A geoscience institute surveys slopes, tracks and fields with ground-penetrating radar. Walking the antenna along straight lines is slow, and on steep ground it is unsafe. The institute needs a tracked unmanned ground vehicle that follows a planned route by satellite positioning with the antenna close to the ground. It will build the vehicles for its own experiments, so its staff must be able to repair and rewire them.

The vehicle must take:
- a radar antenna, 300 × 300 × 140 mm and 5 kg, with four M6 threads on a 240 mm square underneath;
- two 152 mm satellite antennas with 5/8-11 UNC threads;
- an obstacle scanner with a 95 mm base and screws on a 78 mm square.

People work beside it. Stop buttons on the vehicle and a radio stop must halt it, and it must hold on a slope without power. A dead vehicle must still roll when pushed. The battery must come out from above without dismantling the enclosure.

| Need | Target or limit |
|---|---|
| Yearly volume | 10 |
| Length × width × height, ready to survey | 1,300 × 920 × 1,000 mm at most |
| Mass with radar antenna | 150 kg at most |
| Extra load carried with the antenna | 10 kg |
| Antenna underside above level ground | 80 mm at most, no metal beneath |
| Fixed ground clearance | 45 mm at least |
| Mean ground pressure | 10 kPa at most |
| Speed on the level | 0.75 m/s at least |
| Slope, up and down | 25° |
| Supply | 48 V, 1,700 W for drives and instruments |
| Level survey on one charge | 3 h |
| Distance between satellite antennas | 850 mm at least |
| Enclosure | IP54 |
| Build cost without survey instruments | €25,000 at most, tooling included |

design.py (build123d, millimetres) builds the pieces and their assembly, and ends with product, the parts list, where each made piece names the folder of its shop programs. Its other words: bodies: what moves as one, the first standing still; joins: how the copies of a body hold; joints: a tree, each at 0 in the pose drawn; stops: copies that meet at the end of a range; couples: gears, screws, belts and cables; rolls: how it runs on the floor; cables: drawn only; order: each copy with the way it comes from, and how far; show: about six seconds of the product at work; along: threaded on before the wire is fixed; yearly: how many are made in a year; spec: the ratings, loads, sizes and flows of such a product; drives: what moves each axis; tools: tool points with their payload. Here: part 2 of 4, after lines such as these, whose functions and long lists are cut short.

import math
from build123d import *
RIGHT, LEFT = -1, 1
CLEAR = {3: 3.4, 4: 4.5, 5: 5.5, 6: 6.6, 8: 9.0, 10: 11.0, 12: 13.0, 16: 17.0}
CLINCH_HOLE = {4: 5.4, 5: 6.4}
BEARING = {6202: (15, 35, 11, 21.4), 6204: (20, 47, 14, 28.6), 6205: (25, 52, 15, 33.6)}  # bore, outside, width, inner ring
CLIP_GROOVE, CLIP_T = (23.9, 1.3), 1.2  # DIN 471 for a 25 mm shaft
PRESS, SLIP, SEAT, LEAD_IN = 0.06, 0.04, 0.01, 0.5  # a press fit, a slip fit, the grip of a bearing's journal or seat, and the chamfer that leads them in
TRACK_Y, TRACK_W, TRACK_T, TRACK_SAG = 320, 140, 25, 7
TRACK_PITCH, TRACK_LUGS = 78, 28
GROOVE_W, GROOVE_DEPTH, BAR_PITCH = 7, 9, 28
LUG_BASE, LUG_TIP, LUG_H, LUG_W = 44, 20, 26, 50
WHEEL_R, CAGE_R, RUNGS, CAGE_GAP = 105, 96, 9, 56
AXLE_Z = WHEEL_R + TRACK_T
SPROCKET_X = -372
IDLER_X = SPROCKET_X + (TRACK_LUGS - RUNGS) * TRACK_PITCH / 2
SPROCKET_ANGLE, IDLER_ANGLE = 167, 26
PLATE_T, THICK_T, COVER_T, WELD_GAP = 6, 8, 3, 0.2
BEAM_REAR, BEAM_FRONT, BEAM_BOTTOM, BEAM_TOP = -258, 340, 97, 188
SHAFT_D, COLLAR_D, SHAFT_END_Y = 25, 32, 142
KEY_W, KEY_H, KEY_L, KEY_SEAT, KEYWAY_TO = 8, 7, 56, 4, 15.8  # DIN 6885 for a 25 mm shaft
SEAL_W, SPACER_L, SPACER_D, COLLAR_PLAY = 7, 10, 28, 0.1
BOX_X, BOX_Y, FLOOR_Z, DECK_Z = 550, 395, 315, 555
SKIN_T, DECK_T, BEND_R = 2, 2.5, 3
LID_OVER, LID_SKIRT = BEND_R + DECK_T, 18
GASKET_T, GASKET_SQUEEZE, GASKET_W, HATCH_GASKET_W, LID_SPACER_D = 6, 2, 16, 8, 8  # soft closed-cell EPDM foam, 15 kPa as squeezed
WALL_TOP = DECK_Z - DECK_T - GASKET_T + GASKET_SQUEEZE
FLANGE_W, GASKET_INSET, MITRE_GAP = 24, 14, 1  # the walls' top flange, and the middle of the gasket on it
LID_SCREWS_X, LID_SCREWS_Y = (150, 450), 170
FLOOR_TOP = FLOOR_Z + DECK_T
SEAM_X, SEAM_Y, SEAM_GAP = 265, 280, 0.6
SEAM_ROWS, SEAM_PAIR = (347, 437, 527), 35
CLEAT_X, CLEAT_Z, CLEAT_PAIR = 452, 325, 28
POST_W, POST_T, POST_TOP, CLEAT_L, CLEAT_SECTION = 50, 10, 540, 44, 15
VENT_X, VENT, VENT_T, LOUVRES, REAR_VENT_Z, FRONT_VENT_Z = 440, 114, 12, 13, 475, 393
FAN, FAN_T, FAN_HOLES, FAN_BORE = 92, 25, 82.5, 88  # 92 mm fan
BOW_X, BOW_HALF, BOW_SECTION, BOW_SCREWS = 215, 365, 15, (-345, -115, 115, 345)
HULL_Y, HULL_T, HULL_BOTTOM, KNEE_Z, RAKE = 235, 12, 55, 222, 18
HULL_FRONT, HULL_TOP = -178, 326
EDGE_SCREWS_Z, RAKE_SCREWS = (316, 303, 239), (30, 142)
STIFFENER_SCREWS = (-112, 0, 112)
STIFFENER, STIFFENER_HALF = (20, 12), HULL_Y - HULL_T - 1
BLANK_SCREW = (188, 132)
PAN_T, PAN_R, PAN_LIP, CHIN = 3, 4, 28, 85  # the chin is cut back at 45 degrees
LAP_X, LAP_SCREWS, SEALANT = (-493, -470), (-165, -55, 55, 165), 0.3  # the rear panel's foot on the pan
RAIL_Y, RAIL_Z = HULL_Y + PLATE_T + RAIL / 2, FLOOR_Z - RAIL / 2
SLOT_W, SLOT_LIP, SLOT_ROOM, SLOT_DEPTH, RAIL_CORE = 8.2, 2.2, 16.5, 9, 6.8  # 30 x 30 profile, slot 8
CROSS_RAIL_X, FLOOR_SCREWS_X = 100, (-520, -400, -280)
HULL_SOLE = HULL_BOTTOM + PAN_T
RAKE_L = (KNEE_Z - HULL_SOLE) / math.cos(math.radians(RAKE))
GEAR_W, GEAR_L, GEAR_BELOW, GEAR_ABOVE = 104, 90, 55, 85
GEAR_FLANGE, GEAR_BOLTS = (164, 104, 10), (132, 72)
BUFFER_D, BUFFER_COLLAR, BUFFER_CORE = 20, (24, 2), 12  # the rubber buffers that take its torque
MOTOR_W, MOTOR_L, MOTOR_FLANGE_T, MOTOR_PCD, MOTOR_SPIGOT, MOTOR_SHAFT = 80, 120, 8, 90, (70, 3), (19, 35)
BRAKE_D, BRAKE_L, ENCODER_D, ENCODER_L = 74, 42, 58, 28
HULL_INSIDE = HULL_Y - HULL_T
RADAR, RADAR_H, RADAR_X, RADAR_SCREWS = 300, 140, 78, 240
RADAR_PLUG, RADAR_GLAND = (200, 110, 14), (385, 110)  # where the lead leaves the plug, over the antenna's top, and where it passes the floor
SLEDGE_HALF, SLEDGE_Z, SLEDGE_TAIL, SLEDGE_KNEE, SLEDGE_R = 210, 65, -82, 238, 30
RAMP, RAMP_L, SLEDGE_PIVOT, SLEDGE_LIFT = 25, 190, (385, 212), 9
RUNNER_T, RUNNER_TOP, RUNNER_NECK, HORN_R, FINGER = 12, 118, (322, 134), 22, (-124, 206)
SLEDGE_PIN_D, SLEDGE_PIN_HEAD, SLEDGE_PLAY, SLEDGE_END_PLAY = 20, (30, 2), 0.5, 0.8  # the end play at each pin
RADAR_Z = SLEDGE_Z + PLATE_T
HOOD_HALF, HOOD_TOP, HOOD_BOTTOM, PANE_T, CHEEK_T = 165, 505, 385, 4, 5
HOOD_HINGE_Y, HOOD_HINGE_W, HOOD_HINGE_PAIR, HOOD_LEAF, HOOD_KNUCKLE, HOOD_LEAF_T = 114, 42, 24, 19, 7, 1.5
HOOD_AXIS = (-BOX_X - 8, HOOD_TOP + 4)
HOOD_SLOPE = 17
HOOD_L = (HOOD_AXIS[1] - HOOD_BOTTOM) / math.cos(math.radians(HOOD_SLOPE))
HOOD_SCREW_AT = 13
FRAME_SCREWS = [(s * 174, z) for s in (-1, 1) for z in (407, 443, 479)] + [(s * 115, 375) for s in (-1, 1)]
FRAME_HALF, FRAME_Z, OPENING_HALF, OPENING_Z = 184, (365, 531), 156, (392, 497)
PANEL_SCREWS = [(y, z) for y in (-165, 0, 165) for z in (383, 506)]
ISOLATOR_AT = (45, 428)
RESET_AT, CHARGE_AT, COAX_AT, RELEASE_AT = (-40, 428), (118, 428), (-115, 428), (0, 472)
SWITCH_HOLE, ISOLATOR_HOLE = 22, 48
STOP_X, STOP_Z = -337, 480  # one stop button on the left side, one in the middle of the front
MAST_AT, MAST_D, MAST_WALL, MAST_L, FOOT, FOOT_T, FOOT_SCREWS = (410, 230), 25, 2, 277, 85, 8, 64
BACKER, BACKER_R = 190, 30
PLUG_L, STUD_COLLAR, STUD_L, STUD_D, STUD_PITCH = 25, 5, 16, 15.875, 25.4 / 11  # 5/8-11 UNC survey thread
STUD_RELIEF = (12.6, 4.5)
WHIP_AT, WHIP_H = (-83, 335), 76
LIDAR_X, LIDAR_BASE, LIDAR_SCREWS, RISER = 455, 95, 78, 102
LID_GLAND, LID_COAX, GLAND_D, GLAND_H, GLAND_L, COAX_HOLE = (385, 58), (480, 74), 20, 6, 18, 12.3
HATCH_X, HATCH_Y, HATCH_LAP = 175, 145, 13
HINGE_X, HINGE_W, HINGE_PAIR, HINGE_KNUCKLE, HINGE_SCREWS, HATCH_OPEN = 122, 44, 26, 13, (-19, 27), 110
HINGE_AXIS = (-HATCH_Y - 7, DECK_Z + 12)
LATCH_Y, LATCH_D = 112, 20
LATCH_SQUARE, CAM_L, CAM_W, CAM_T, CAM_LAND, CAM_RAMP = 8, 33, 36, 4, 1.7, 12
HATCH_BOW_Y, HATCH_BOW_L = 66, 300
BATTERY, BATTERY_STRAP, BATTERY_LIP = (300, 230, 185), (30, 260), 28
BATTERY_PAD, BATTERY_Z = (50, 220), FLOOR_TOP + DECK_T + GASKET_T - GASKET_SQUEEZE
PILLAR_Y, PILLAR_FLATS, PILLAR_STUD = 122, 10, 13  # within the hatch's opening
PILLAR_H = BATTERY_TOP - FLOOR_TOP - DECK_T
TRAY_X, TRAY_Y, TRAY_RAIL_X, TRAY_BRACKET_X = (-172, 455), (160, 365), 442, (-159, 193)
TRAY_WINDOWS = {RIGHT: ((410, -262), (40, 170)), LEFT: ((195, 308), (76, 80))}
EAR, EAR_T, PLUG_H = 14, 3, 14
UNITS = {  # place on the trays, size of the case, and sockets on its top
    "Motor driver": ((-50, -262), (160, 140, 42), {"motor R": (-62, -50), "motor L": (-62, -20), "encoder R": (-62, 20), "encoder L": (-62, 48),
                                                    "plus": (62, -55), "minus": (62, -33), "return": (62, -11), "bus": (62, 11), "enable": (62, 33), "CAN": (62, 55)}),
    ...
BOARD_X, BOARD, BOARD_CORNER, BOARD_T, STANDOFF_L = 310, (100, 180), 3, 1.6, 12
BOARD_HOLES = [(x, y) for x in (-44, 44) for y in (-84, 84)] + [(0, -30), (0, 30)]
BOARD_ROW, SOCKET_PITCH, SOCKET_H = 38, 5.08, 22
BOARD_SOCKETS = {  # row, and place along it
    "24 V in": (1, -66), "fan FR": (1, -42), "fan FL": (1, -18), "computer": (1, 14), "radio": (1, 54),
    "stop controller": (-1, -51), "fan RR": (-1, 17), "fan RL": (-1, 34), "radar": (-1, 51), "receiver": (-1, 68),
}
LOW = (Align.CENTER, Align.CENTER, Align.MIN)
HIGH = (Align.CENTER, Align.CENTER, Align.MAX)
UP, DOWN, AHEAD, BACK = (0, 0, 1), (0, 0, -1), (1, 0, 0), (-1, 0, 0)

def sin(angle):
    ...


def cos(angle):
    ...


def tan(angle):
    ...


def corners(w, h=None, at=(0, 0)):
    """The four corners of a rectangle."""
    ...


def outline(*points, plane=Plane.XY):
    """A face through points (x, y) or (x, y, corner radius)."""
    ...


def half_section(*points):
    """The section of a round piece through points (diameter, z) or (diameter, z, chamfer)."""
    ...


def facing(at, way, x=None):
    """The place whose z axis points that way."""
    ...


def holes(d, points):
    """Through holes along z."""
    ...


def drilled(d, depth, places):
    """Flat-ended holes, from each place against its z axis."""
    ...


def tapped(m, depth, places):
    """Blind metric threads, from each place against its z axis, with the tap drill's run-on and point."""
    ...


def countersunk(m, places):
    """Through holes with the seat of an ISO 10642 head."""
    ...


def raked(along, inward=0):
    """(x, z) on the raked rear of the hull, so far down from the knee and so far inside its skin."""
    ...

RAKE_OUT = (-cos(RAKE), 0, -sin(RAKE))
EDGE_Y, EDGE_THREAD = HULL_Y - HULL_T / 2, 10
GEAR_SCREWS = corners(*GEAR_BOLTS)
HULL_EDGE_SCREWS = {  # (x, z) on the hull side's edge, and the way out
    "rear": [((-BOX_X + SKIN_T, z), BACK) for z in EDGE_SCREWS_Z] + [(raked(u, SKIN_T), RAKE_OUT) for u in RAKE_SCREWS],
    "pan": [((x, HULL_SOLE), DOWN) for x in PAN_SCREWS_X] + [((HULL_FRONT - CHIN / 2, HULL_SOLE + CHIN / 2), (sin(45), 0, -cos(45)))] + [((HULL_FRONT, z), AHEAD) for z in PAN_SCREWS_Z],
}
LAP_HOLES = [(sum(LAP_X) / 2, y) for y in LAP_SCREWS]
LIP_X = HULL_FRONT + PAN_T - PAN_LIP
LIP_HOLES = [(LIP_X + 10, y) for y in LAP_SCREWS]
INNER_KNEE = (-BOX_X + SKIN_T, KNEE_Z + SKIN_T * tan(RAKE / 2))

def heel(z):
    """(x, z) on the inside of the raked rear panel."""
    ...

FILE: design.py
def make_hull_pan():
    """Bottom, chin and front wall of the hull. It laps under the rear panel's foot, and its lip turns in under the floor"""
    t, r, front, mitre = PAN_T, PAN_R, HULL_FRONT + PAN_T, PAN_T * tan(45 / 2)
    outside = [(LAP_X[0], HULL_BOTTOM), (HULL_FRONT - CHIN + mitre, HULL_BOTTOM, r + t), (front, HULL_SOLE + CHIN - mitre, r + t), (front, FLOOR_Z, r + t), (LIP_X, FLOOR_Z)]
    inside = [(LIP_X, FLOOR_Z - t), (HULL_FRONT, FLOOR_Z - t, r), (HULL_FRONT, HULL_SOLE + CHIN, r), (HULL_FRONT - CHIN, HULL_SOLE, r), (LAP_X[0], HULL_SOLE)]
    with BuildPart() as pan:
        extrude(outline(*outside, *inside, plane=Plane.XZ), HULL_Y, both=True)
        with Locations(*[(HULL_FRONT, s * HULL_Y, FLOOR_Z - r - t) for s in (-1, 1)]):
            Box(2 * PAN_LIP, 2 * (HULL_T + SEALANT), PAN_LIP, align=LOW, mode=Mode.SUBTRACT)
        drilled(CLEAR[4], t, edge_screws("pan") + [facing((*at, HULL_BOTTOM), DOWN) for at in LAP_HOLES])
        drilled(CLINCH_HOLE[4], t, [Pos(*at, FLOOR_Z) for at in LIP_HOLES])
    return pan.part


def edge_screws(row):
    """The places, on the skin, of the screws that go into the hull sides' edges."""
    skin = PAN_T if row == "pan" else SKIN_T
    return [facing(Vector(x, s * EDGE_Y, z) + Vector(way) * skin, way) for (x, z), way in HULL_EDGE_SCREWS[row] for s in (-1, 1)]


# ---------------------------------------------------------------- radar sledge

def on_ramp(along, inward=0):
    """(x, z) so far up the sledge's nose from its knee, and so far inside its sole."""
    return SLEDGE_KNEE + along * cos(RAMP) - inward * sin(RAMP), SLEDGE_Z + along * sin(RAMP) + inward * cos(RAMP)


SLEDGE_TOP = [(SLEDGE_TAIL, RADAR_Z), (SLEDGE_KNEE - PLATE_T * tan(RAMP / 2), RADAR_Z, SLEDGE_R), on_ramp(RAMP_L, PLATE_T)]


def radar_screws():
    return [facing((x, y, SLEDGE_Z), DOWN) for x, y in corners(RADAR_SCREWS, at=(RADAR_X, 0))]


def make_radar_tray():
    """Sole and nose of the sledge, and the radar's window, free of metal"""
    with BuildPart() as tray:
        extrude(outline(*SLEDGE_TOP, on_ramp(RAMP_L), (SLEDGE_KNEE, SLEDGE_Z, SLEDGE_R + PLATE_T), (SLEDGE_TAIL, SLEDGE_Z), plane=Plane.XZ), SLEDGE_HALF, both=True)
        countersunk(6, radar_screws())
    return tray.part


def make_sledge_side():
    """Hot-air welded on the tray. Its horn takes the pivot; its finger rests on the rear tube, and rises as far as the cross rail"""
    nose, horn, (tip, top) = SLEDGE_TOP[-1][0], SLEDGE_PIVOT[1] + HORN_R, FINGER
    with BuildPart() as plate:
        extrude(outline(*SLEDGE_TOP, (nose, horn, HORN_R), (SLEDGE_PIVOT[0] - HORN_R, horn, HORN_R), (RUNNER_NECK[0], BEAM_TOP, 20), (*RUNNER_NECK, 12), (SLEDGE_KNEE, RUNNER_TOP, 60),
                        (SLEDGE_TAIL + 60, RUNNER_TOP, 30), (SLEDGE_TAIL + 25, top, 15), (tip, top, 2), (tip, BEAM_TOP, 2), (SLEDGE_TAIL, BEAM_TOP, 8)), RUNNER_T)
        holes(SLEDGE_PIN_D + SLEDGE_PLAY, [SLEDGE_PIVOT])
    return plate.part


SLEDGE_PIN_L = HULL_INSIDE - SLEDGE_HALF + RUNNER_T + SLEDGE_END_PLAY


def make_sledge_pin():
    """Screwed to the inside of a front leg; z = 0 on the leg"""
    d, t = SLEDGE_PIN_HEAD
    with BuildPart() as pin:
        revolve(half_section((CLEAR[8], 0), (SLEDGE_PIN_D, 0, LEAD_IN), (SLEDGE_PIN_D, SLEDGE_PIN_L), (d, SLEDGE_PIN_L), (d, SLEDGE_PIN_L + t), (CLEAR[8], SLEDGE_PIN_L + t)), Axis.Z)
    return pin.part


# ---------------------------------------------------------------- upper box

POST_INSET, CLEAT_INSET = SKIN_T + POST_T / 2, SKIN_T + CLEAT_SECTION / 2
POSTS = [((x, s * (BOX_Y - POST_INSET)), (0, s, 0)) for s in (-1, 1) for x in (-SEAM_X, SEAM_X)] + [((s * (BOX_X - POST_INSET), y), (s, 0, 0)) for s in (-1, 1) for y in (-SEAM_Y, SEAM_Y)]
CLEATS = [(x, s * (BOX_Y - CLEAT_INSET)) for s in (-1, 1) for x in (-CLEAT_X, 0, CLEAT_X)]
POST_THREAD = 14
FLOOR_SCREWS = [(x, s * RAIL_Y) for s in (-1, 1) for x in FLOOR_SCREWS_X]
TRAY_RAIL_SCREWS, TRAY_BRACKET_SCREWS = [(TRAY_RAIL_X, s * RAIL_Y) for s in (-1, 1)], [(x, s * EDGE_Y) for s in (-1, 1) for x in TRAY_BRACKET_X]
TRAY_SCREWS = TRAY_RAIL_SCREWS + TRAY_BRACKET_SCREWS
PILLARS = corners(2 * CROSS_RAIL_X, 2 * PILLAR_Y)
LID_SCREWS = [p for x in LID_SCREWS_X for p in corners(2 * x, 2 * (BOX_Y - GASKET_INSET))] + corners(2 * (BOX_X - GASKET_INSET), 2 * LID_SCREWS_Y)
FLANGE_FOOT = WALL_TOP - SKIN_T - BEND_R
STANDOFF_D = 4.2


def make_floor():
    """Open over the hull; a tongue between the hull sides lies on the pan's lip."""
    x, y = BOX_X - SKIN_T, BOX_Y - SKIN_T
    notch = [(-x, HULL_Y + SEALANT), (HULL_FRONT + SEALANT, HULL_Y + SEALANT), (HULL_FRONT + SEALANT, HULL_INSIDE - SEALANT), (LIP_X, HULL_INSIDE - SEALANT)]
    with BuildPart() as floor:
        extrude(outline((-x, -y, 4), (x, -y, 4), (x, y, 4), (-x, y, 4), *notch, *[(u, -v) for u, v in notch[::-1]]), DECK_T)
        holes(CLEAR[4], LIP_HOLES)
        holes(CLEAR[5], [at for at, _ in POSTS] + CLEATS)
        holes(CLEAR[6], FLOOR_SCREWS + TRAY_SCREWS + PILLARS)
        holes(STANDOFF_D, [(BOARD_X + u, v) for u, v in BOARD_HOLES])
        holes(GLAND_D + 0.3, [RADAR_GLAND])
    return floor.part


def post_threads():
    return [(s * SEAM_PAIR / 2, z - FLOOR_TOP) for s in (-1, 1) for z in SEAM_ROWS]


def make_post():
    """Backs a seam, and ties it to the floor"""
    with BuildPart() as post:
        Box(POST_W, POST_T, POST_TOP - FLOOR_TOP, align=LOW)
        drilled(4, POST_T, [facing((x, POST_T / 2, z), (0, 1, 0)) for x, z in post_threads()])
        tapped(5, POST_THREAD, [facing((0, 0, 0), DOWN)])
    return post.part


def make_cleat():
    """Ties the foot of a side panel to the floor"""
    with BuildPart() as cleat:
        Box(CLEAT_L, CLEAT_SECTION, CLEAT_SECTION, align=LOW)
        drilled(4, CLEAT_SECTION, [facing((s * CLEAT_PAIR / 2, CLEAT_SECTION / 2, CLEAT_Z - FLOOR_TOP), (0, 1, 0)) for s in (-1, 1)])
        holes(5, [(0, 0)])
    return cleat.part


def side_screws(x0, x1):
    """(x, z) of the screws in a side of the box, between x0 and x1."""
    seams = [(x + s * SEAM_PAIR / 2, z) for x in (-SEAM_X, SEAM_X) for s in (-1, 1) for z in SEAM_ROWS]
    cleats = [(x + s * CLEAT_PAIR / 2, CLEAT_Z) for x in (-CLEAT_X, 0, CLEAT_X) for s in (-1, 1)]
    return [p for p in seams + cleats if x0 < p[0] < x1]


END_SCREWS = [(s * (SEAM_Y - SEAM_PAIR / 2), z) for s in (-1, 1) for z in SEAM_ROWS]


def vent_z(end):
    return FRONT_VENT_Z if end > 0 else REAR_VENT_Z


def corner_screws(end, side):
    along = [facing((end * x, side * BOX_Y, z), (0, side, 0)) for x, z in side_screws(SEAM_X, BOX_X)]
    return along + [facing((end * BOX_X, side * (SEAM_Y + SEAM_PAIR / 2), z), (end, 0, 0)) for z in SEAM_ROWS]


def top_flange(face, side, plane):
    """The section of the flange that turns in at the top of a wall, as the lid gasket's seat"""
    t, r, foot = SKIN_T, BEND_R, FLANGE_FOOT - 1
    section = [(0, foot), (0, WALL_TOP, r + t), (FLANGE_W, WALL_TOP), (FLANGE_W, WALL_TOP - t), (t, WALL_TOP - t, r), (t, foot)]
    return outline(*[(side * (face - inset), *rest) for inset, *rest in section], plane=plane)


RELIEF = BEND_R + SKIN_T + MITRE_GAP  # the top flanges end so far from a corner of the box
MITRE = [(RELIEF, RELIEF - MITRE_GAP), (RELIEF - MITRE_GAP, RELIEF), (FLANGE_W, FLANGE_W + MITRE_GAP), (FLANGE_W + MITRE_GAP, FLANGE_W)]


def corner_panel(end, side):
    """Wraps one corner of the box from seam to seam, with the opening for a fan. Its two flanges meet in a mitre."""
    x0, y0, t, r = SEAM_X + SEAM_GAP / 2, SEAM_Y + SEAM_GAP / 2, SKIN_T, BEND_R
    section = [(x0, BOX_Y), (BOX_X, BOX_Y, r + t), (BOX_X, y0), (BOX_X - t, y0), (BOX_X - t, BOX_Y - t, r), (x0, BOX_Y - t)]
    with BuildPart() as panel:
        extrude(outline(*[(end * x, side * y, *c) for x, y, *c in section], plane=Plane.XY.offset(FLOOR_Z)), FLANGE_FOOT - FLOOR_Z)
        extrude(top_flange(BOX_Y, side, Plane.YZ.offset(end * x0)), BOX_X - RELIEF - x0, dir=(end, 0, 0))
        extrude(top_flange(BOX_X, end, Plane.XZ.offset(-side * y0)), BOX_Y - RELIEF - y0, dir=(0, side, 0))
        extrude(outline(*[(end * (BOX_X - u), side * (BOX_Y - v)) for u, v in MITRE], plane=Plane.XY.offset(WALL_TOP - t)), t, mode=Mode.SUBTRACT)
        drilled(CLINCH_HOLE[5], t, [Pos(end * LID_SCREWS_X[1], side * (BOX_Y - GASKET_INSET), WALL_TOP)])
        drilled(CLEAR[4], t, corner_screws(end, side))
        drilled(FAN_BORE, t, [facing((end * VENT_X, side * BOX_Y, vent_z(end)), (0, side, 0))])
        drilled(CLEAR[4], t, [facing((x, side * BOX_Y, z), (0, side, 0)) for x, z in corners(FAN_HOLES, at=(end * VENT_X, vent_z(end)))])
    return panel.part


STOPS = {"left": facing((STOP_X, BOX_Y, STOP_Z), (0, 1, 0)), "front": facing((BOX_X, 0, STOP_Z), AHEAD)}


def make_rear_right_corner():
    return corner_panel(-1, RIGHT)


def make_rear_left_corner():
    with BuildPart() as panel:
        add(corner_panel(-1, LEFT))
        drilled(SWITCH_HOLE + 0.3, SKIN_T, [STOPS["left"]])
    return panel.part


def make_front_right_corner():
    return corner_panel(1, RIGHT)


def make_front_left_corner():
    return corner_panel(1, LEFT)


def make_corner_seal():
    """Sealant, struck flush in a corner panel's bend relief and mitre and cured before the lid goes on. x and y run inward from the corner, z as in the robot"""
    with BuildPart() as seal:
        with Locations((0, 0, WALL_TOP)):
            Box(RELIEF, RELIEF, RELIEF, align=(Align.MIN, Align.MIN, Align.MAX))
        fillet(seal.edges().sort_by_distance((0, 0, WALL_TOP))[:3], BEND_R + SKIN_T)
        split(bisect_by=Plane.XY.offset(FLANGE_FOOT))
        extrude(outline(*MITRE, plane=Plane.XY.offset(WALL_TOP - SKIN_T)), SKIN_T)
    return seal.part


def flat_panel(half, screws, lid_screws):
    """A wall between two seams: x runs along it, y inward from its outer face, z as in the robot."""
    with BuildPart() as panel:
        with Locations((0, 0, FLOOR_Z)):
            Box(2 * half - SEAM_GAP, SKIN_T, FLANGE_FOOT - FLOOR_Z, align=(Align.CENTER, Align.MIN, Align.MIN))
        extrude(top_flange(0, -1, Plane.YZ), half - SEAM_GAP / 2, both=True)
        drilled(CLEAR[4], SKIN_T, [facing((x, 0, z), (0, -1, 0)) for x, z in screws])
        drilled(CLINCH_HOLE[5], SKIN_T, [Pos(s * lid_screws, GASKET_INSET, WALL_TOP) for s in (-1, 1)])
    return panel.part


def make_side_panel():
    return flat_panel(SEAM_X, side_screws(-SEAM_X, SEAM_X), LID_SCREWS_X[0])


def make_front_panel():
    """Mirrors the upper part of the rear panel"""
    with BuildPart() as panel:
        add(flat_panel(SEAM_Y, END_SCREWS, LID_SCREWS_Y))
        drilled(SWITCH_HOLE + 0.3, SKIN_T, [facing((0, 0, STOP_Z), (0, -1, 0))])
    return panel.part


HOOD_HINGE_SCREWS = [(s * HOOD_HINGE_Y + k * HOOD_HINGE_PAIR / 2, HOOD_AXIS[1] + HOOD_SCREW_AT) for s in (-1, 1) for k in (-1, 1)]


def on_rear(points, out=0):
    return [facing((-BOX_X - out, y, z), BACK) for y, z in points]


def blank_screw():
    """Closes a spare hole low in the rear panel."""
    x, z = raked(BLANK_SCREW[1])
    return facing((x, BLANK_SCREW[0], z), RAKE_OUT)


def make_rear_panel():
    """The T-shaped rear wall. It is raked forward below the knee, and its foot turns in to lie on the pan."""
    half, foot = SEAM_Y - SEAM_GAP / 2, HULL_SOLE + SKIN_T
    with BuildPart() as panel:
        extrude(outline((-BOX_X, FLOOR_Z), (-BOX_X, KNEE_Z, BEND_R + SKIN_T), (*raked(RAKE_L), BEND_R + SKIN_T), (LAP_X[1], HULL_SOLE), (LAP_X[1], foot), (*heel(foot), BEND_R),
                        (*INNER_KNEE, BEND_R), (-BOX_X + SKIN_T, FLOOR_Z), plane=Plane.XZ), HULL_Y, both=True)
        with BuildSketch(Plane.YZ.offset(-BOX_X)):
            with Locations((0, FLOOR_Z)):
                Rectangle(2 * half, FLANGE_FOOT - FLOOR_Z, align=(Align.CENTER, Align.MIN))
            with Locations((0, sum(OPENING_Z) / 2)):
                RectangleRounded(2 * OPENING_HALF, OPENING_Z[1] - OPENING_Z[0], 6, mode=Mode.SUBTRACT)
        extrude(amount=SKIN_T)
        extrude(top_flange(BOX_X, -1, Plane.XZ), half, both=True)
        drilled(CLINCH_HOLE[5], SKIN_T, [Pos(GASKET_INSET - BOX_X, s * LID_SCREWS_Y, WALL_TOP) for s in (-1, 1)])
        drilled(CLINCH_HOLE[4], SKIN_T, [Pos(*at, foot) for at in LAP_HOLES])
        drilled(CLEAR[4], SKIN_T, on_rear(END_SCREWS + FRAME_SCREWS + HOOD_HINGE_SCREWS + [(y, EDGE_SCREWS_Z[0]) for y in STIFFENER_SCREWS]))
        drilled(CLEAR[4], SKIN_T, edge_screws("rear") + [blank_screw()])
    return panel.part


def make_rear_stiffener():
    """Backs the rear panel across the open top of the hull"""
    with BuildPart() as bar:
        Box(2 * STIFFENER_HALF, *STIFFENER, align=LOW)
        holes(4, [(y, 0) for y in STIFFENER_SCREWS])
    return bar.part


def make_panel_frame():
    """Sets the control panel back from the hood"""
    with BuildPart() as frame:
        with BuildSketch():
            with Locations((0, sum(FRAME_Z) / 2)):
                RectangleRounded(2 * FRAME_HALF, FRAME_Z[1] - FRAME_Z[0], 6)
            with Locations((0, sum(OPENING_Z) / 2)):
                RectangleRounded(2 * OPENING_HALF, OPENING_Z[1] - OPENING_Z[0], 6, mode=Mode.SUBTRACT)
        extrude(amount=HULL_T)
        holes(4, FRAME_SCREWS + HOOD_HINGE_SCREWS + PANEL_SCREWS)
    return frame.part


def make_control_panel():
    """Takes the isolator, and in 22 mm holes the reset button, the brake release and the charging socket"""
    with BuildPart() as panel:
        with BuildSketch():
            with Locations((0, sum(FRAME_Z) / 2)):
                RectangleRounded(2 * FRAME_HALF, FRAME_Z[1] - FRAME_Z[0], 6)
        extrude(amount=SKIN_T)
        holes(CLEAR[4], PANEL_SCREWS)
        holes(ISOLATOR_HOLE + 0.3, [ISOLATOR_AT])
        holes(SWITCH_HOLE + 0.3, [RESET_AT, RELEASE_AT, CHARGE_AT])
        holes(COAX_HOLE, [COAX_AT])
    return panel.part


PANE_START = HOOD_KNUCKLE / 2 + 1.5
COAX_NOTCH = 12


def make_hood_pane():
    """x across, y down the slope from the hinge axis."""
    with BuildPart() as pane:
        with Locations((0, PANE_START)):
            Box(2 * HOOD_HALF, HOOD_L - PANE_START, PANE_T, align=(Align.CENTER, Align.MIN, Align.MIN))
        holes(CLEAR[4], [(y, HOOD_SCREW_AT) for y, _ in HOOD_HINGE_SCREWS])
    return pane.part


def on_hood(down, under=0):
    """(x, z) so far down the hood's outer face, and so far under it."""
    return HOOD_AXIS[0] - down * sin(HOOD_SLOPE) + under * cos(HOOD_SLOPE), HOOD_AXIS[1] - down * cos(HOOD_SLOPE) - under * sin(HOOD_SLOPE)


def make_hood_cheek():
    """Rests on the rear panel; the antenna lead passes through its notch."""
    top, foot = on_hood(PANE_START, PANE_T), on_hood(HOOD_L, PANE_T)
    a, b = COAX_AT[1] - COAX_NOTCH / 2, COAX_AT[1] + COAX_NOTCH / 2
    with BuildPart() as cheek:
        extrude(outline(top, foot, (-BOX_X, foot[1]), (-BOX_X, a), (-BOX_X - COAX_NOTCH, a, 4), (-BOX_X - COAX_NOTCH, b, 4), (-BOX_X, b), (-BOX_X, top[1])), CHEEK_T)
    return cheek.part


# ---------------------------------------------------------------- lid and what stands on it

MASTS = [(s * MAST_AT[0], s * MAST_AT[1]) for s in (-1, 1)]
WHIPS = [(WHIP_AT[0], s * WHIP_AT[1]) for s in (-1, 1)]
HINGE_XS = [s * HINGE_X + k * HINGE_PAIR / 2 for s in (-1, 1) for k in (-1, 1)]
LID_CLINCH = {4: [(x, HINGE_AXIS[0] + HINGE_SCREWS[0]) for x in HINGE_XS], 5: corners(LIDAR_SCREWS, at=(LIDAR_X, 0))}
HATCH_CLINCH = [(x, HINGE_AXIS[0] + HINGE_SCREWS[1]) for x in HINGE_XS]
LID_BOW_SCREWS = [(s * BOW_X, y) for s in (-1, 1) for y in BOW_SCREWS]


def make_lid():
    """z = 0 on its underside. The long skirts cover the ends of the short ones."""
    t, r, low = DECK_T, BEND_R, DECK_T - LID_SKIRT

    def skirt(at, side, plane):
        return outline(*[(side * u, z, *c) for u, z, *c in [(at - 1, 0), (at + r, 0, r), (at + r, low), (at + r + t, low), (at + r + t, t, r + t - 0.001), (at - 1, t)]], plane=plane)

    with BuildPart() as lid:
        Box(2 * BOX_X, 2 * BOX_Y, t, align=LOW)
        for s in (-1, 1):
            extrude(skirt(BOX_Y, s, Plane.YZ), BOX_X, both=True)
            extrude(skirt(BOX_X, s, Plane.XZ), BOX_Y, both=True)
        with Locations(*[(0, s * (BOX_Y + r + t / 2), low) for s in (-1, 1)]):
            Box(2 * (BOX_X + LID_OVER), t, -low - r - 1, align=LOW)
        with Locations(*[(s * (BOX_X + r + t / 2), 0, low) for s in (-1, 1)]):
            Box(t, 2 * (BOX_Y + r - 0.5), -low - r - 1, align=LOW)
        with BuildSketch():
            RectangleRounded(2 * (HATCH_X - HATCH_LAP), 2 * (HATCH_Y - HATCH_LAP), 8)
        extrude(amount=t, mode=Mode.SUBTRACT)
        holes(CLEAR[5], LID_SCREWS + LID_BOW_SCREWS + [p for at in MASTS for p in corners(FOOT_SCREWS, at=at)])
        holes(CLEAR[10], MASTS)
        holes(6.4, WHIPS)
        holes(GLAND_D + 0.3, [LID_GLAND])
        holes(COAX_HOLE, [LID_COAX])
        for m, points in LID_CLINCH.items():
            holes(CLINCH_HOLE[m], points)
    return lid.part


def make_lid_gasket():
    """Glued under the lid, it lies with its whole width on the walls' flanges; a spacer in each hole sets its squeeze"""
    x, y = BOX_X - GASKET_INSET, BOX_Y - GASKET_INSET
    with BuildPart() as gasket:
        with BuildSketch():
            RectangleRounded(2 * x + GASKET_W, 2 * y + GASKET_W, 5)
            RectangleRounded(2 * x - GASKET_W, 2 * y - GASKET_W, 2, mode=Mode.SUBTRACT)
        extrude(amount=GASKET_T)
        holes(LID_SPACER_D - 0.3, LID_SCREWS)
    return gasket.part


def make_deck_bow():
    """Stiffens the lid beside the hatch"""
    with BuildPart() as bow:
        Box(BOW_SECTION, 2 * BOW_HALF, BOW_SECTION, align=HIGH)
        holes(5, [(0, y) for y in BOW_SCREWS])
    return bow.part


def make_hatch():
    with BuildPart() as hatch:
        with BuildSketch():
            RectangleRounded(2 * HATCH_X, 2 * HATCH_Y, 12)
        extrude(amount=DECK_T)
        holes(CLINCH_HOLE[4], HATCH_CLINCH)
        holes(LATCH_D + 0.3, [(0, LATCH_Y)])
    return hatch.part


def make_hatch_bow():
    """Bonded under the hatch, it keeps the free corners down on the gasket"""
    with BuildPart() as bow:
        Box(HATCH_BOW_L, BOW_SECTION, BOW_SECTION, align=HIGH)
    return bow.part


def make_hatch_gasket():
    """Glued to the lid round the opening"""
    with BuildPart() as gasket:
        with BuildSketch():
            RectangleRounded(2 * (HATCH_X - HATCH_LAP + HATCH_GASKET_W), 2 * (HATCH_Y - HATCH_LAP + HATCH_GASKET_W), 8 + HATCH_GASKET_W)
            RectangleRounded(2 * (HATCH_X - HATCH_LAP), 2 * (HATCH_Y - HATCH_LAP), 8, mode=Mode.SUBTRACT)
        extrude(amount=GASKET_T)
    return gasket.part


def make_latch_cam():
    """Turns under the lid; its bevel draws the hatch down on the gasket"""
    with BuildPart() as cam:
        with BuildSketch():
            with Locations((0, CAM_L / 2 - CAM_W / 4)):
                SlotOverall(CAM_L + CAM_W / 2, CAM_W, rotation=90)
        extrude(amount=CAM_LAND)
        extrude(cam.faces().sort_by(Axis.Z)[-1], CAM_T - CAM_LAND, taper=90 - CAM_RAMP)
        Box(LATCH_SQUARE + 0.2, LATCH_SQUARE + 0.2, CAM_T, align=LOW, mode=Mode.SUBTRACT)
    return cam.part


def mount_plate(size, t, screws):
    with BuildPart() as plate:
        with BuildSketch():
            RectangleRounded(size, size, 5)
        extrude(amount=t)
        holes(CLEAR[5], corners(screws))
    return plate.part


def make_mast_foot():
    with BuildPart() as foot:
        add(mount_plate(FOOT, FOOT_T, FOOT_SCREWS))
        holes(CLEAR[10], [(0, 0)])
    return foot.part


def make_mast_backer():
    """Bonded under the lid, it spreads a push on the mast and takes the foot's screws"""
    with BuildPart() as plate:
        with BuildSketch():
            RectangleRounded(BACKER, BACKER, BACKER_R)
        extrude(amount=PLATE_T)
        holes(5, corners(FOOT_SCREWS))
        holes(CLEAR[10], [(0, 0)])
    return plate.part


def make_lidar_riser():
    return mount_plate(RISER, PLATE_T, LIDAR_SCREWS)


PLUG_D = MAST_D - 2 * MAST_WALL - 0.2


def make_mast():
    with BuildPart() as mast:
        with BuildSketch():
            Circle(MAST_D / 2)
            Circle(MAST_D / 2 - MAST_WALL, mode=Mode.SUBTRACT)
        extrude(amount=MAST_L)
    return mast.part


def make_mast_plug():
    """Bonded into the foot of the mast"""
    with BuildPart() as plug:
        revolve(half_section((10, 0), (PLUG_D, 0), (PLUG_D, PLUG_L, 1), (10, PLUG_L)), Axis.Z)
    return plug.part


def make_mast_stud():
    """Bonded into the top of the mast; z = 0 under its collar. Its 5/8-11 thread starts above a relief."""
    top = STUD_COLLAR + STUD_L
    with BuildPart() as stud:
        revolve(half_section((0, -PLUG_L), (PLUG_D, -PLUG_L, 1), (PLUG_D, 0), (MAST_D, 0), (MAST_D, STUD_COLLAR), (STUD_RELIEF[0], STUD_COLLAR),
                             (STUD_RELIEF[0], STUD_COLLAR + STUD_RELIEF[1]), (STUD_D, STUD_COLLAR + STUD_RELIEF[1]), (STUD_D, top, 1.5), (0, top)), Axis.Z)
    return stud.part


# ---------------------------------------------------------------- trays

def unit_screws(name):
    (x, y), (length, width, _), _ = UNITS[name]
    return corners(length + EAR, width - EAR, (x, y)) if width > 80 else [(x + s * (length + EAR) / 2, y) for s in (-1, 1)]


def tray_threads(side):
    return [p for name, (at, _, _) in UNITS.items() if at[1] * side > 0 for p in unit_screws(name)]

def tray(side):
    """Carries the units of one side, with a window under each large one"""
    with BuildPart() as plate:
        with BuildSketch():
            with Locations((sum(TRAY_X) / 2, side * sum(TRAY_Y) / 2)):
                RectangleRounded(TRAY_X[1] - TRAY_X[0], TRAY_Y[1] - TRAY_Y[0], 8)
            for at, (length, width, _), _ in UNITS.values():
                if at[1] * side > 0 and width >= 60:
                    with Locations(at):
                        RectangleRounded(length - EAR, width - EAR, 8, mode=Mode.SUBTRACT)
            with Locations(TRAY_WINDOWS[side][0]):
                RectangleRounded(*TRAY_WINDOWS[side][1], 8, mode=Mode.SUBTRACT)
        extrude(amount=PLATE_T)
        holes(CLEAR[6], [p for p in TRAY_SCREWS if p[1] * side > 0])
        holes(4, tray_threads(side))
    return plate.part


def make_power_tray():
    return tray(RIGHT)


def make_signal_tray():
    return tray(LEFT)


def make_battery_tray():
    """Its lips hold the pack lengthwise"""
    x, t, r = BATTERY[0] / 2 + BEND_R, DECK_T, BEND_R
    with BuildPart() as pan:
        extrude(outline((-x - t, BATTERY_LIP), (-x - t, 0, r + t), (x + t, 0, r + t), (x + t, BATTERY_LIP), (x, BATTERY_LIP), (x, t, r), (-x, t, r), (-x, BATTERY_LIP),
                        plane=Plane.XZ), PILLAR_Y + 12, both=True)
        with BuildSketch():
            RectangleRounded(2 * CROSS_RAIL_X - BATTERY_PAD[0] - 10, BATTERY_PAD[1], 15)
        extrude(amount=t, mode=Mode.SUBTRACT)
        holes(CLEAR[6], PILLARS)
    return pan.part


def make_battery_pad():
    """Firm foam that takes up the tolerance of pack and straps"""
    with BuildPart() as pad:
        Box(*BATTERY_PAD, GASKET_T, align=LOW)
    return pad.part


PILLAR_THREAD = 12


def make_battery_pillar():
    """Stands beside the pack and brings a strap's screw up to the hatch; z = 0 on the battery tray"""
    with BuildPart() as pillar:
        with BuildSketch():
            RegularPolygon(PILLAR_FLATS / 2, 6, major_radius=False)
        extrude(amount=PILLAR_H)
        revolve(half_section((0, -PILLAR_STUD), (6, -PILLAR_STUD, 0.8), (6, 0), (0, 0)), Axis.Z)
        tapped(5, PILLAR_THREAD, [Pos(0, 0, PILLAR_H)])
    return pillar.part


def make_battery_strap():
    """Lies across the top of the pack and draws it down on its pads"""
    with BuildPart() as strap:
        with BuildSketch():
            RectangleRounded(*BATTERY_STRAP, 5)
        extrude(amount=PAN_T)
        holes(CLEAR[5], [(0, s * PILLAR_Y) for s in (-1, 1)])
    return strap.part


def make_power_board():
    """Shares out the 24 V supply and fuses each load"""
    with BuildPart() as board:
        with BuildSketch():
            RectangleRounded(*BOARD, BOARD_CORNER)
        extrude(amount=BOARD_T)
        holes(3.2, BOARD_HOLES)
        holes(1.4, [(row * BOARD_ROW, y + s * SOCKET_PITCH / 2) for row, y in BOARD_SOCKETS.values() for s in (-1, 1)])
    return board.part


# ---------------------------------------------------------------- standard parts

ACROSS_FLATS = {6: 10, 8: 13, 12: 18}


def hexagon(flats, z, height):
    with BuildSketch(Plane.XY.offset(z)) as shape:
        RegularPolygon(flats / 2, 6, major_radius=False)
    return Solid.extrude(shape.face(), (0, 0, height))


def make_screw(standard, m, length):
    """ISO 4017 hexagon bolt, ISO 4762 cap screw, ISO 7380 button screw or ISO 10642 countersunk screw."""
    top = {"ISO4017": {6: 4, 8: 5.3, 12: 7.5}.get(m), "ISO4762": m, "ISO7380": 0.55 * m, "ISO10642": 0}[standard]
    head = {"ISO4017": [(m, 0)], "ISO4762": [(m, 0), ({4: 7, 5: 8.5, 6: 10, 8: 13, 10: 16}.get(m), 0), ({4: 7, 5: 8.5, 6: 10, 8: 13, 10: 16}.get(m), m)],
            "ISO7380": [(m, 0), (1.75 * m if m > 5 else 1.9 * m, 0), (1.7 * m, 0.25 * m), (0.9 * m, top)], "ISO10642": [(m, -0.62 * m), (2.24 * m, 0)]}[standard]
    with BuildPart() as screw:
        revolve(half_section((0, -length), (m, -length), *head, (0, head[-1][1])), Axis.Z)
        if standard == "ISO4017":
            add(hexagon(ACROSS_FLATS[m], 0, top))
        else:
            add(hexagon(0.62 * m, top, -0.35 * m), mode=Mode.SUBTRACT)
    return screw.part


def make_nut(m, flats, height, nylon=0):
    with BuildPart() as nut:
        add(hexagon(flats, 0, height))
        if nylon:
            Cylinder(0.45 * flats, height + nylon, align=LOW)
        Hole(m / 2)
    return nut.part


def make_ring(bore, d, height, z=0):
    """A washer, a bearing's ring, a standoff or a dowel."""
    with BuildPart() as ring:
        revolve(half_section((bore, z), (d, z), (d, z + height), (bore, z + height)), Axis.Z)
    return ring.part


def make_inner_ring(number):
    bore, _, width, ring = BEARING[number]
    return make_ring(bore, ring, width)


def make_outer_ring(number):
    _, d, width, ring = BEARING[number]
    return make_ring(ring + 0.5, d, width)


def make_clinch_nut(m):
    d, shank = {4: 7.9, 5: 8.7}[m], CLINCH_HOLE[m]
    with BuildPart() as nut:
        revolve(half_section((m, -0.9), (shank, -0.9), (shank, 0), (d, 0), (d, 2), (m, 2)), Axis.Z)
    return nut.part


BLIND_NUT_THREAD = 9


def make_blind_nut():
    """Clinch nut with a closed end, so that no water follows a lid screw into the box."""
    shank, end = CLINCH_HOLE[5], BLIND_NUT_THREAD + 1
    with BuildPart() as nut:
        revolve(half_section((5, -0.9), (shank, -0.9), (shank, 0), (8.7, 0), (8.7, 2), (7, 2), (7, end), (0, end), (0, BLIND_NUT_THREAD), (5, BLIND_NUT_THREAD)), Axis.Z)
    return nut.part


def make_circlip():
    root = CLIP_GROOVE[0]
    with BuildPart() as clip:
        with BuildSketch():
            with Locations((0.7, 0)):
                Circle(root / 2 + 2.3)
            with Locations((-root / 2 - 2, 0)):
                RectangleRounded(4.4, 10, 1.5)
                Rectangle(8, 1.5, mode=Mode.SUBTRACT)
                with GridLocations(0, 5.5, 1, 2):
                    Circle(1, mode=Mode.SUBTRACT)
            Circle(root / 2, mode=Mode.SUBTRACT)
        extrude(amount=CLIP_T)
    return clip.part


def make_slot_nut():
    """M6 nut for slot 8; z = 0 on the face of the rail."""
    with BuildPart() as nut:
        with Locations((0, 0, -SLOT_LIP)):
            Box(18, 13, 3.4, align=HIGH)
        with Locations((0, 0, -0.4)):
            Box(18, SLOT_W - 0.4, SLOT_DEPTH - 1.4, align=HIGH)
        Hole(3)
    return nut.part


def make_key():
    with BuildPart() as key:
        with BuildSketch(Plane.YZ.offset(SHAFT_D / 2 - KEY_SEAT)):
            SlotOverall(KEY_L, KEY_W, rotation=90)
        extrude(amount=KEY_H)
    return key.part


def make_lip_seal():
    d = BEARING[6205][1]
    with BuildPart() as seal:
        revolve(half_section((d, 0), (d, SEAL_W), (COLLAR_D + 1, SEAL_W), (COLLAR_D - 0.4, 3), (COLLAR_D + 2, 1), (COLLAR_D + 5, 1), (COLLAR_D + 5, 5), (d - 4, 5), (d - 4, 0)), Axis.Z)
    return seal.part


def make_gland(bore):
    """Two halves that close round a lead which has its plugs on; the panel's hole and the nut pass a plug of 18 mm."""
    with BuildPart() as gland:
        revolve(half_section((bore, -GLAND_L), (GLAND_D, -GLAND_L), (GLAND_D, 0), (26, 0), (26, 3), (14, GLAND_H), (bore, GLAND_H)), Axis.Z)
    return gland.part


# ---------------------------------------------------------------- bought units

TRACK_SPAN, TRACK_MIDDLE = IDLER_X - SPROCKET_X, (SPROCKET_X + IDLER_X) / 2
SAG_R = ((TRACK_SPAN / 2) ** 2 + TRACK_SAG ** 2) / (2 * TRACK_SAG)  # from the centre of the top run's arc to the end wheels' axes


def on_track(run):
    """The place on the track's inner face, so far along its cords from the top of the sprocket; y points outward."""
    bend = RUNGS * TRACK_PITCH / 2
    back, run = divmod(run % (2 * (TRACK_SPAN + bend)), TRACK_SPAN + bend)
    if not back and run < TRACK_SPAN:
        radius = SAG_R - WHEEL_R
        slope = math.degrees((run - TRACK_SPAN / 2) / radius)
        return Location((TRACK_MIDDLE + radius * sin(slope), SAG_R - TRACK_SAG - radius * cos(slope), 0), (0, 0, slope))
    turn = 180 * back + 180 * max(run - TRACK_SPAN, 0) / bend
    x = IDLER_X - min(run, TRACK_SPAN) if back else IDLER_X
    return Location((x + WHEEL_R * sin(turn), WHEEL_R * cos(turn), 0), (0, 0, -turn))


def track_loop(r):
    """The outline at radius r round the end wheels; the top run sags between them."""
    lean = math.degrees(math.asin(TRACK_SPAN / 2 / SAG_R))
    rear, front = (SPROCKET_X + r * sin(lean), r * cos(lean)), (IDLER_X - r * sin(lean), r * cos(lean))
    with BuildSketch() as loop:
        with BuildLine():
            Line((SPROCKET_X, -r), (IDLER_X, -r))
            ThreePointArc((IDLER_X, -r), (IDLER_X + r, 0), front)
            ThreePointArc(front, (TRACK_MIDDLE, r - TRACK_SAG), rear)
            ThreePointArc(rear, (SPROCKET_X - r, 0), (SPROCKET_X, -r))
        make_face()
    return loop.sketch


def make_track():
    """Corded rubber band with a row of drive lugs inside, and bars and zigzag blocks outside."""
    first = (90 - SPROCKET_ANGLE) % (360 / RUNGS) / 360 * RUNGS * TRACK_PITCH + TRACK_PITCH / 2
    runs = [first + k * TRACK_PITCH for k in range(TRACK_LUGS)]
    block, floor = (TRACK_PITCH - BAR_PITCH) / 2, TRACK_T - GROOVE_DEPTH
    zigzag = [(-block, -14), (-9, -14), (-4, -2), (8, 10), (11, 34), (block, 46)]
    with BuildPart() as lug:
        extrude(outline((-LUG_BASE / 2, 3), (-LUG_BASE / 2, 0), (-LUG_TIP / 2, -LUG_H, 7), (LUG_TIP / 2, -LUG_H, 7), (LUG_BASE / 2, 0), (LUG_BASE / 2, 3)), LUG_W / 2, both=True)
    with BuildPart() as crease:
        extrude(outline(*[(u + 2, v - 2.5) for u, v in zigzag], *[(u - 2, v + 2.5) for u, v in zigzag[::-1]], plane=Plane.XZ.offset(-floor - 2)), -GROOVE_DEPTH)
    with BuildPart() as track:
        extrude(track_loop(AXLE_Z), TRACK_W / 2, both=True)
        chamfer(track.faces().filter_by(Axis.Z).edges(), 5)
        extrude(track_loop(WHEEL_R), TRACK_W / 2, both=True, mode=Mode.SUBTRACT)
        with Locations(*[on_track(run + s * BAR_PITCH / 2) * Pos(0, floor) for run in runs for s in (-1, 1)]):
            Box(GROOVE_W, 2 * GROOVE_DEPTH, TRACK_W, align=(Align.CENTER, Align.MIN, Align.CENTER), mode=Mode.SUBTRACT)
        with Locations(*[on_track(run + TRACK_PITCH / 2) for run in runs]):
            add(crease.part, mode=Mode.SUBTRACT)
        with Locations(*[on_track(run) for run in runs]):
            add(lug.part)
    return track.part


SLEEVE_D, CROWN_D, CROWN_W, PINION_D = 40, 80, 20, 30
MOTOR_SCREWS = corners(MOTOR_PCD * cos(45))
MOTOR_PLUG, BRAKE_PLUG = (18, -51, MOTOR_L - 6), (-20, -45, MOTOR_L + BRAKE_L)
BRAKE_CABLE = (48, 0, MOTOR_L + BRAKE_L + 10)
ENCODER_PLUG = (0, -14, MOTOR_L + BRAKE_L + ENCODER_L + 10)


def make_reducer_case():
    """Hangs on the sprocket's shaft, with a buffer in each corner of its flange. Origin on the axis in the flange's face; y points outward"""
    middle = -GEAR_L / 2
    with BuildPart() as case:
        with BuildSketch(Plane.XZ):
            RectangleRounded(GEAR_W, 2 * GEAR_BELOW, 16)
        extrude(amount=GEAR_L)
        with BuildSketch(Plane.XZ):
            RectangleRounded(*GEAR_FLANGE[:2], 16)
        extrude(amount=GEAR_FLANGE[2])
        with BuildSketch():
            with Locations((0, middle)):
                RectangleRounded(MOTOR_W, MOTOR_W, 3)
        extrude(amount=GEAR_ABOVE)
        with Locations(facing((0, middle, 0), (0, 1, 0))):
            Hole(SLEEVE_D / 2 + 0.03)
            Cylinder(CROWN_D / 2 + 3, CROWN_W + 1, mode=Mode.SUBTRACT)
        drilled(PINION_D + 0.06, GEAR_ABOVE, [Pos(0, middle, GEAR_ABOVE)])
        drilled(PINION_D + 12, 10.1, [Pos(0, middle, GEAR_ABOVE - 14.95)])
        drilled(MOTOR_SPIGOT[0], MOTOR_SPIGOT[1] + 0.5, [Pos(0, middle, GEAR_ABOVE)])
        drilled(6, 15, [Pos(x, middle + y, GEAR_ABOVE) for x, y in MOTOR_SCREWS])
        drilled(BUFFER_D, GEAR_FLANGE[2], [facing((x, 0, z), (0, 1, 0)) for x, z in GEAR_SCREWS])
    return case.part


BUFFER_L = GEAR_FLANGE[2] + 2 * BUFFER_COLLAR[1]


def make_reducer_buffer():
    """Bonded to a steel core, which the screw clamps to the hull side"""
    d, t = BUFFER_COLLAR
    with BuildPart() as buffer:
        revolve(half_section((BUFFER_CORE, 0), (d, 0), (d, t), (BUFFER_D, t), (BUFFER_D, BUFFER_L - t), (d, BUFFER_L - t), (d, BUFFER_L), (BUFFER_CORE, BUFFER_L)), Axis.Z)
    return buffer.part


def make_reducer_output():
    """Hollow shaft with the blank of its wheel"""
    with BuildPart() as sleeve:
        Cylinder(SLEEVE_D / 2, GEAR_L)
        Cylinder(CROWN_D / 2, CROWN_W)
        Hole(SHAFT_D / 2)
        Box(KEYWAY_TO, KEY_W, GEAR_L, align=(Align.MIN, Align.CENTER, Align.CENTER), mode=Mode.SUBTRACT)
    return sleeve.part


def make_reducer_input():
    """Keyed socket for the motor's shaft; z = 0 on the motor's flange"""
    top = -MOTOR_SPIGOT[1] - 1
    with BuildPart() as pinion:
        with Locations((0, 0, top)):
            Cylinder(PINION_D / 2, GEAR_ABOVE - CROWN_D / 2 - 1 + top, align=HIGH)
        with Locations((0, 0, -15)):
            Cylinder(PINION_D / 2 + 5, 10, align=HIGH)
        drilled(MOTOR_SHAFT[0], MOTOR_SHAFT[1] + 1, [Pos(0, 0, 0)])
        Box(MOTOR_SHAFT[0] / 2 + 2.8, 6, MOTOR_SHAFT[1] + 1, align=(Align.MIN, Align.CENTER, Align.MAX), mode=Mode.SUBTRACT)
    return pinion.part


ROTOR_STAGES = [(43, 22, MOTOR_L - 18), (58, MOTOR_L + 10, MOTOR_L + 16), (40, MOTOR_L + BRAKE_L + 8, MOTOR_L + BRAKE_L + 10)]  # magnets, brake disc, code wheel


def rotor_room(stage, z):
    d, z0, z1 = ROTOR_STAGES[stage]
    Hole(MOTOR_SHAFT[0] / 2 + 0.03)
    drilled(d + 1, z1 - z0 + 0.6, [Pos(0, 0, z1 + 0.3 - z)])


def socket(at, d=12, height=PLUG_H):
    """A round socket with its plug in it, from the point where the cable leaves it downward."""
    with Locations(at):
        Cylinder(d / 2, height, align=HIGH)


def make_motor_stator():
    with BuildPart() as stator:
        with BuildSketch():
            RectangleRounded(MOTOR_W, MOTOR_W, 3)
        extrude(amount=MOTOR_FLANGE_T)
        with BuildSketch() as body:
            Rectangle(MOTOR_W, MOTOR_W)
            chamfer(body.vertices(), 25)
        extrude(amount=MOTOR_L)
        Cylinder(MOTOR_SPIGOT[0] / 2, MOTOR_SPIGOT[1], align=HIGH)
        with Locations((MOTOR_PLUG[0] - 6, MOTOR_PLUG[1] + 3, MOTOR_PLUG[2] - PLUG_H)):
            Box(32, 26, 24, align=HIGH)
        socket(MOTOR_PLUG, 18)
        holes(CLEAR[6], MOTOR_SCREWS)
        rotor_room(0, 0)
    return stator.part


def make_motor_rotor():
    with BuildPart() as rotor:
        with Locations((0, 0, -MOTOR_SHAFT[1])):
            Cylinder(MOTOR_SHAFT[0] / 2, MOTOR_SHAFT[1] + ROTOR_STAGES[2][2], align=LOW)
            Box(MOTOR_SHAFT[0] / 2 + 2.5, 6, MOTOR_SHAFT[1] - 8, align=(Align.MIN, Align.CENTER, Align.MIN))
        for d, z0, z1 in ROTOR_STAGES:
            with Locations((0, 0, z0)):
                Cylinder(d / 2, z1 - z0, align=LOW)
    return rotor.part


def make_motor_brake():
    """Spring-applied, with the lever of its hand release, and over that the abutment of the pull cable."""
    with BuildPart() as brake:
        Cylinder(BRAKE_D / 2, BRAKE_L, align=LOW)
        with Locations((BRAKE_PLUG[0] + 6, BRAKE_PLUG[1] + 6, BRAKE_L - PLUG_H)):
            Box(24, 26, 14, align=HIGH)
        socket((*BRAKE_PLUG[:2], BRAKE_L))
        with Locations(*[(BRAKE_D / 2 - 4, 0, z) for z in (14, BRAKE_L)]):
            Box(22, 12, 4, align=(Align.MIN, Align.CENTER, Align.MAX))
        with Locations((BRAKE_CABLE[0], 0, 14)):
            Cylinder(1, BRAKE_L - 14, align=LOW)
        socket((BRAKE_CABLE[0], 0, BRAKE_CABLE[2] - MOTOR_L), 8, 10)
        rotor_room(1, MOTOR_L)
    return brake.part


def make_motor_encoder():
    d, _, top = ROTOR_STAGES[2]
    with BuildPart() as encoder:
        Cylinder(ENCODER_D / 2, ENCODER_L, align=LOW)
        fillet(encoder.edges().sort_by(Axis.Z)[-1], 4)
        socket((*ENCODER_PLUG[:2], ENCODER_PLUG[2] - MOTOR_L - BRAKE_L))
        drilled(d + 2, top + 2 - MOTOR_L - BRAKE_L, [facing((0, 0, 0), DOWN)])
    return encoder.part


GRILLE_BOSS = 9


def make_grille():
    """Louvred filter housing; y is up."""
    inner, step = VENT - 6, (VENT - 6) / LOUVRES
    with BuildPart() as grille:
        Box(VENT, VENT, VENT_T, align=LOW)
        chamfer(grille.faces().sort_by(Axis.Z)[-1].edges(), 1)
        with Locations((0, 0, 2)):
            Box(inner, inner, VENT_T, align=LOW, mode=Mode.SUBTRACT)
        Hole(FAN_BORE / 2)
        with BuildSketch(Plane.YZ):
            with Locations(*[(-inner / 2 + (k + 0.5) * step, VENT_T - 2.8) for k in range(LOUVRES)]):
                Rectangle(7, 1.4, rotation=-40)
        extrude(amount=inner / 2 + 1, both=True)
        with Locations(*corners(FAN_HOLES)):
            Cylinder(4.5, GRILLE_BOSS + 1, align=LOW)
        drilled(4, GRILLE_BOSS, [facing((x, y, 0), DOWN) for x, y in corners(FAN_HOLES)])
    return grille.part


def make_filter_mat():
    return make_ring(0, FAN_BORE + 12, 3, 2)


FAN_LEAD = (-FAN / 2 + 14, FAN / 2 - 5)


def make_fan():
    with BuildPart() as fan:
        with BuildSketch():
            RectangleRounded(FAN, FAN, 5)
            Circle(FAN_BORE / 2, mode=Mode.SUBTRACT)
            Circle(17)
        extrude(amount=FAN_T)
        with Locations((0, 0, FAN_T)):
            Box(FAN - 2, 3, 3, align=HIGH)
            Box(3, FAN - 2, 3, align=HIGH)
        with Locations(*[Rot(0, 0, 360 * k / 7) * Location((28, 0, 11), (35, 0, 0)) for k in range(7)]):
            Box(27, 20, 1.2)
        holes(CLEAR[4], corners(FAN_HOLES))
    return fan.part


GUARD_T = 1.6


def make_fan_guard():
    """Keeps a hand from the blades while the lid is off"""
    with BuildPart() as guard:
        with BuildSketch():
            for radius in range(43, 10, -8):
                Circle(radius + GUARD_T / 2)
                Circle(radius - GUARD_T / 2, mode=Mode.SUBTRACT)
            for turn in (-45, 45):
                Rectangle(FAN_HOLES / cos(45), 2 * GUARD_T, rotation=turn)
            with Locations(*corners(FAN_HOLES)):
                Circle(4.5)
        extrude(amount=GUARD_T)
        holes(CLEAR[4], corners(FAN_HOLES))
    return guard.part


def make_unit(name):
    """A cased unit with two mounting ears, and a plug in each socket"""
    at, (length, width, height), sockets = UNITS[name]
    with BuildPart() as unit:
        with BuildSketch():
            RectangleRounded(length + 2 * EAR, width, 3)
        extrude(amount=EAR_T)
        with BuildSketch():
            RectangleRounded(length, width, 4)
        extrude(amount=height)
        if name in ("Motor driver", "Brake chopper", "Converter", "Computer"):
            with Locations((0, 0, height)), GridLocations(9, 0, 10, 1):
                Box(5, width, 12, align=HIGH, mode=Mode.SUBTRACT)
        for x, y in sockets.values():
            socket((x, y, height + PLUG_H), 14)
        holes(CLEAR[4], [(x - at[0], y - at[1]) for x, y in unit_screws(name)])
    return unit.part


BATTERY_POSTS = {"plus": (55, -90), "minus": (0, -90), "charge": (-55, -90)}
POST_H, POST_D = 18, 18
FUSED_POSTS = {"Fuse holder": "plus", "Charge fuse": "charge"}
FUSE, FUSE_STUD = (22, 46, 16), 10


def make_battery():
    with BuildPart() as pack:
        with BuildSketch():
            RectangleRounded(*BATTERY[:2], 8)
        extrude(amount=BATTERY[2])
        fillet(pack.faces().sort_by(Axis.Z)[-1].edges(), 4)
        for x, y in BATTERY_POSTS.values():
            socket((x, y, BATTERY[2] + POST_H), POST_D, POST_H)
        with Locations((0, 20, BATTERY[2])):
            Box(130, 20, 20, align=LOW)
            Box(110, 20, 14, align=LOW, mode=Mode.SUBTRACT)
        drilled(8, FUSE_STUD + 4, [Pos(*BATTERY_POSTS[post], BATTERY[2] + POST_H) for post in FUSED_POSTS.values()])
    return pack.part


def make_terminal_fuse():
    """Sits on a post of the pack, in its insulating cover"""
    with BuildPart() as fuse:
        with BuildSketch():
            with Locations((0, (FUSE[0] - FUSE[1]) / 2)):
                RectangleRounded(*FUSE[:2], 4)
        extrude(amount=FUSE[2])
        Cylinder(4, FUSE_STUD, align=HIGH)
    return fuse.part


def make_radar_antenna():
    with BuildPart() as antenna:
        with BuildSketch():
            RectangleRounded(RADAR, RADAR, 15)
        extrude(amount=RADAR_H)
        fillet(antenna.faces().sort_by(Axis.Z)[-1].edges(), 6)
        x, y, z = RADAR_PLUG
        socket((x - RADAR_X - 24, y, RADAR_H + z + 11), 22, z + 11)
        with Locations(facing((x - RADAR_X, y, RADAR_H + z), BACK)):
            Cylinder(7, 24, align=LOW)
        drilled(6, 14, [facing((x, y, 0), DOWN) for x, y in corners(RADAR_SCREWS)])
    return antenna.part


def make_board_plug():
    """Coded two-pole header on the board with its plug in it"""
    with BuildPart() as plug:
        Box(8.6, 2 * SOCKET_PITCH + 2, 12, align=LOW)
        Box(7, 2 * SOCKET_PITCH, SOCKET_H, align=LOW)
        with GridLocations(0, SOCKET_PITCH, 1, 2):
            Box(0.9, 0.9, 3.5, align=HIGH)
    return plug.part


SWITCH_BACK, SOCKET_BACK, NECK_L, JACK_OUT = 50, 28, 14, 22


def panel_device(back, *front, hole=SWITCH_HOLE):
    """A body with a threaded neck for a hole in a panel, and the section of what stands in front; z = 0 on the panel's outer face."""
    with BuildPart() as device:
        revolve(half_section((0, -back), (hole - 2, -back), (hole - 2, -NECK_L), (hole, -NECK_L), (hole, 0), *front, (0, front[-1][1])), Axis.Z)
    return device.part


def make_stop_button():
    return panel_device(SWITCH_BACK, (29, 0), (29, 9), (20, 9), (20, 18), (40, 18), (40, 28, 4))


def make_reset_button():
    return panel_device(SWITCH_BACK, (29, 0), (29, 9, 1), (22, 9), (22, 11))


def make_brake_release():
    """Pulled, it opens both brakes through their cables; let go, it springs back"""
    return panel_device(SWITCH_BACK, (28, 0), (28, 3), (10, 3), (10, 13), (26, 13), (26, 20, 2))


def make_isolator():
    with BuildPart() as switch:
        add(panel_device(SWITCH_BACK, (56, 0), (56, 3), (40, 3), (40, 12, 1), hole=ISOLATOR_HOLE))
        with Locations((0, 0, 12)):
            Box(10, 36, 16, align=LOW)
        for s in (-1, 1):
            socket((s * 13, 0, -SWITCH_BACK), 12, 10)
    return switch.part


def make_charge_socket():
    return panel_device(SOCKET_BACK, (28, 0), (28, 3), (24, 3), (24, 16, 1))


def make_coax_bulkhead():
    """TNC feed-through with an angled plug outside."""
    with BuildPart() as jack:
        revolve(half_section((0, -20), (10, -20), (10, -12), (12, -12), (12, 0), (17, 0), (17, 3), (14, 3), (14, JACK_OUT + 5), (0, JACK_OUT + 5)), Axis.Z)
        with Locations(facing((0, 0, JACK_OUT - 2), BACK)):
            Cylinder(4, 20, align=LOW)
    return jack.part


def make_hood_hinge_base():
    """About the hinge axis, which runs along y."""
    reach = -BOX_X - HOOD_AXIS[0]
    with BuildPart() as base:
        with BuildSketch(Plane.XZ):
            Circle(HOOD_KNUCKLE / 2)
            add(outline((0, -1), (reach, -1), (reach, HOOD_LEAF), (reach - HOOD_LEAF_T, HOOD_LEAF), (reach - HOOD_LEAF_T, 1), (0, 1)))
        extrude(amount=HOOD_HINGE_W / 2, both=True)
        with Locations(facing((0, 0, 0), (0, 1, 0))):
            Cylinder(HOOD_KNUCKLE / 2 + 1.5, HOOD_HINGE_W / 3 + 0.4, mode=Mode.SUBTRACT)
            Cylinder(1.5, HOOD_HINGE_W)
        drilled(CLEAR[4], HOOD_LEAF_T, [facing((reach, s * HOOD_HINGE_PAIR / 2, HOOD_SCREW_AT), AHEAD) for s in (-1, 1)])
    return base.part
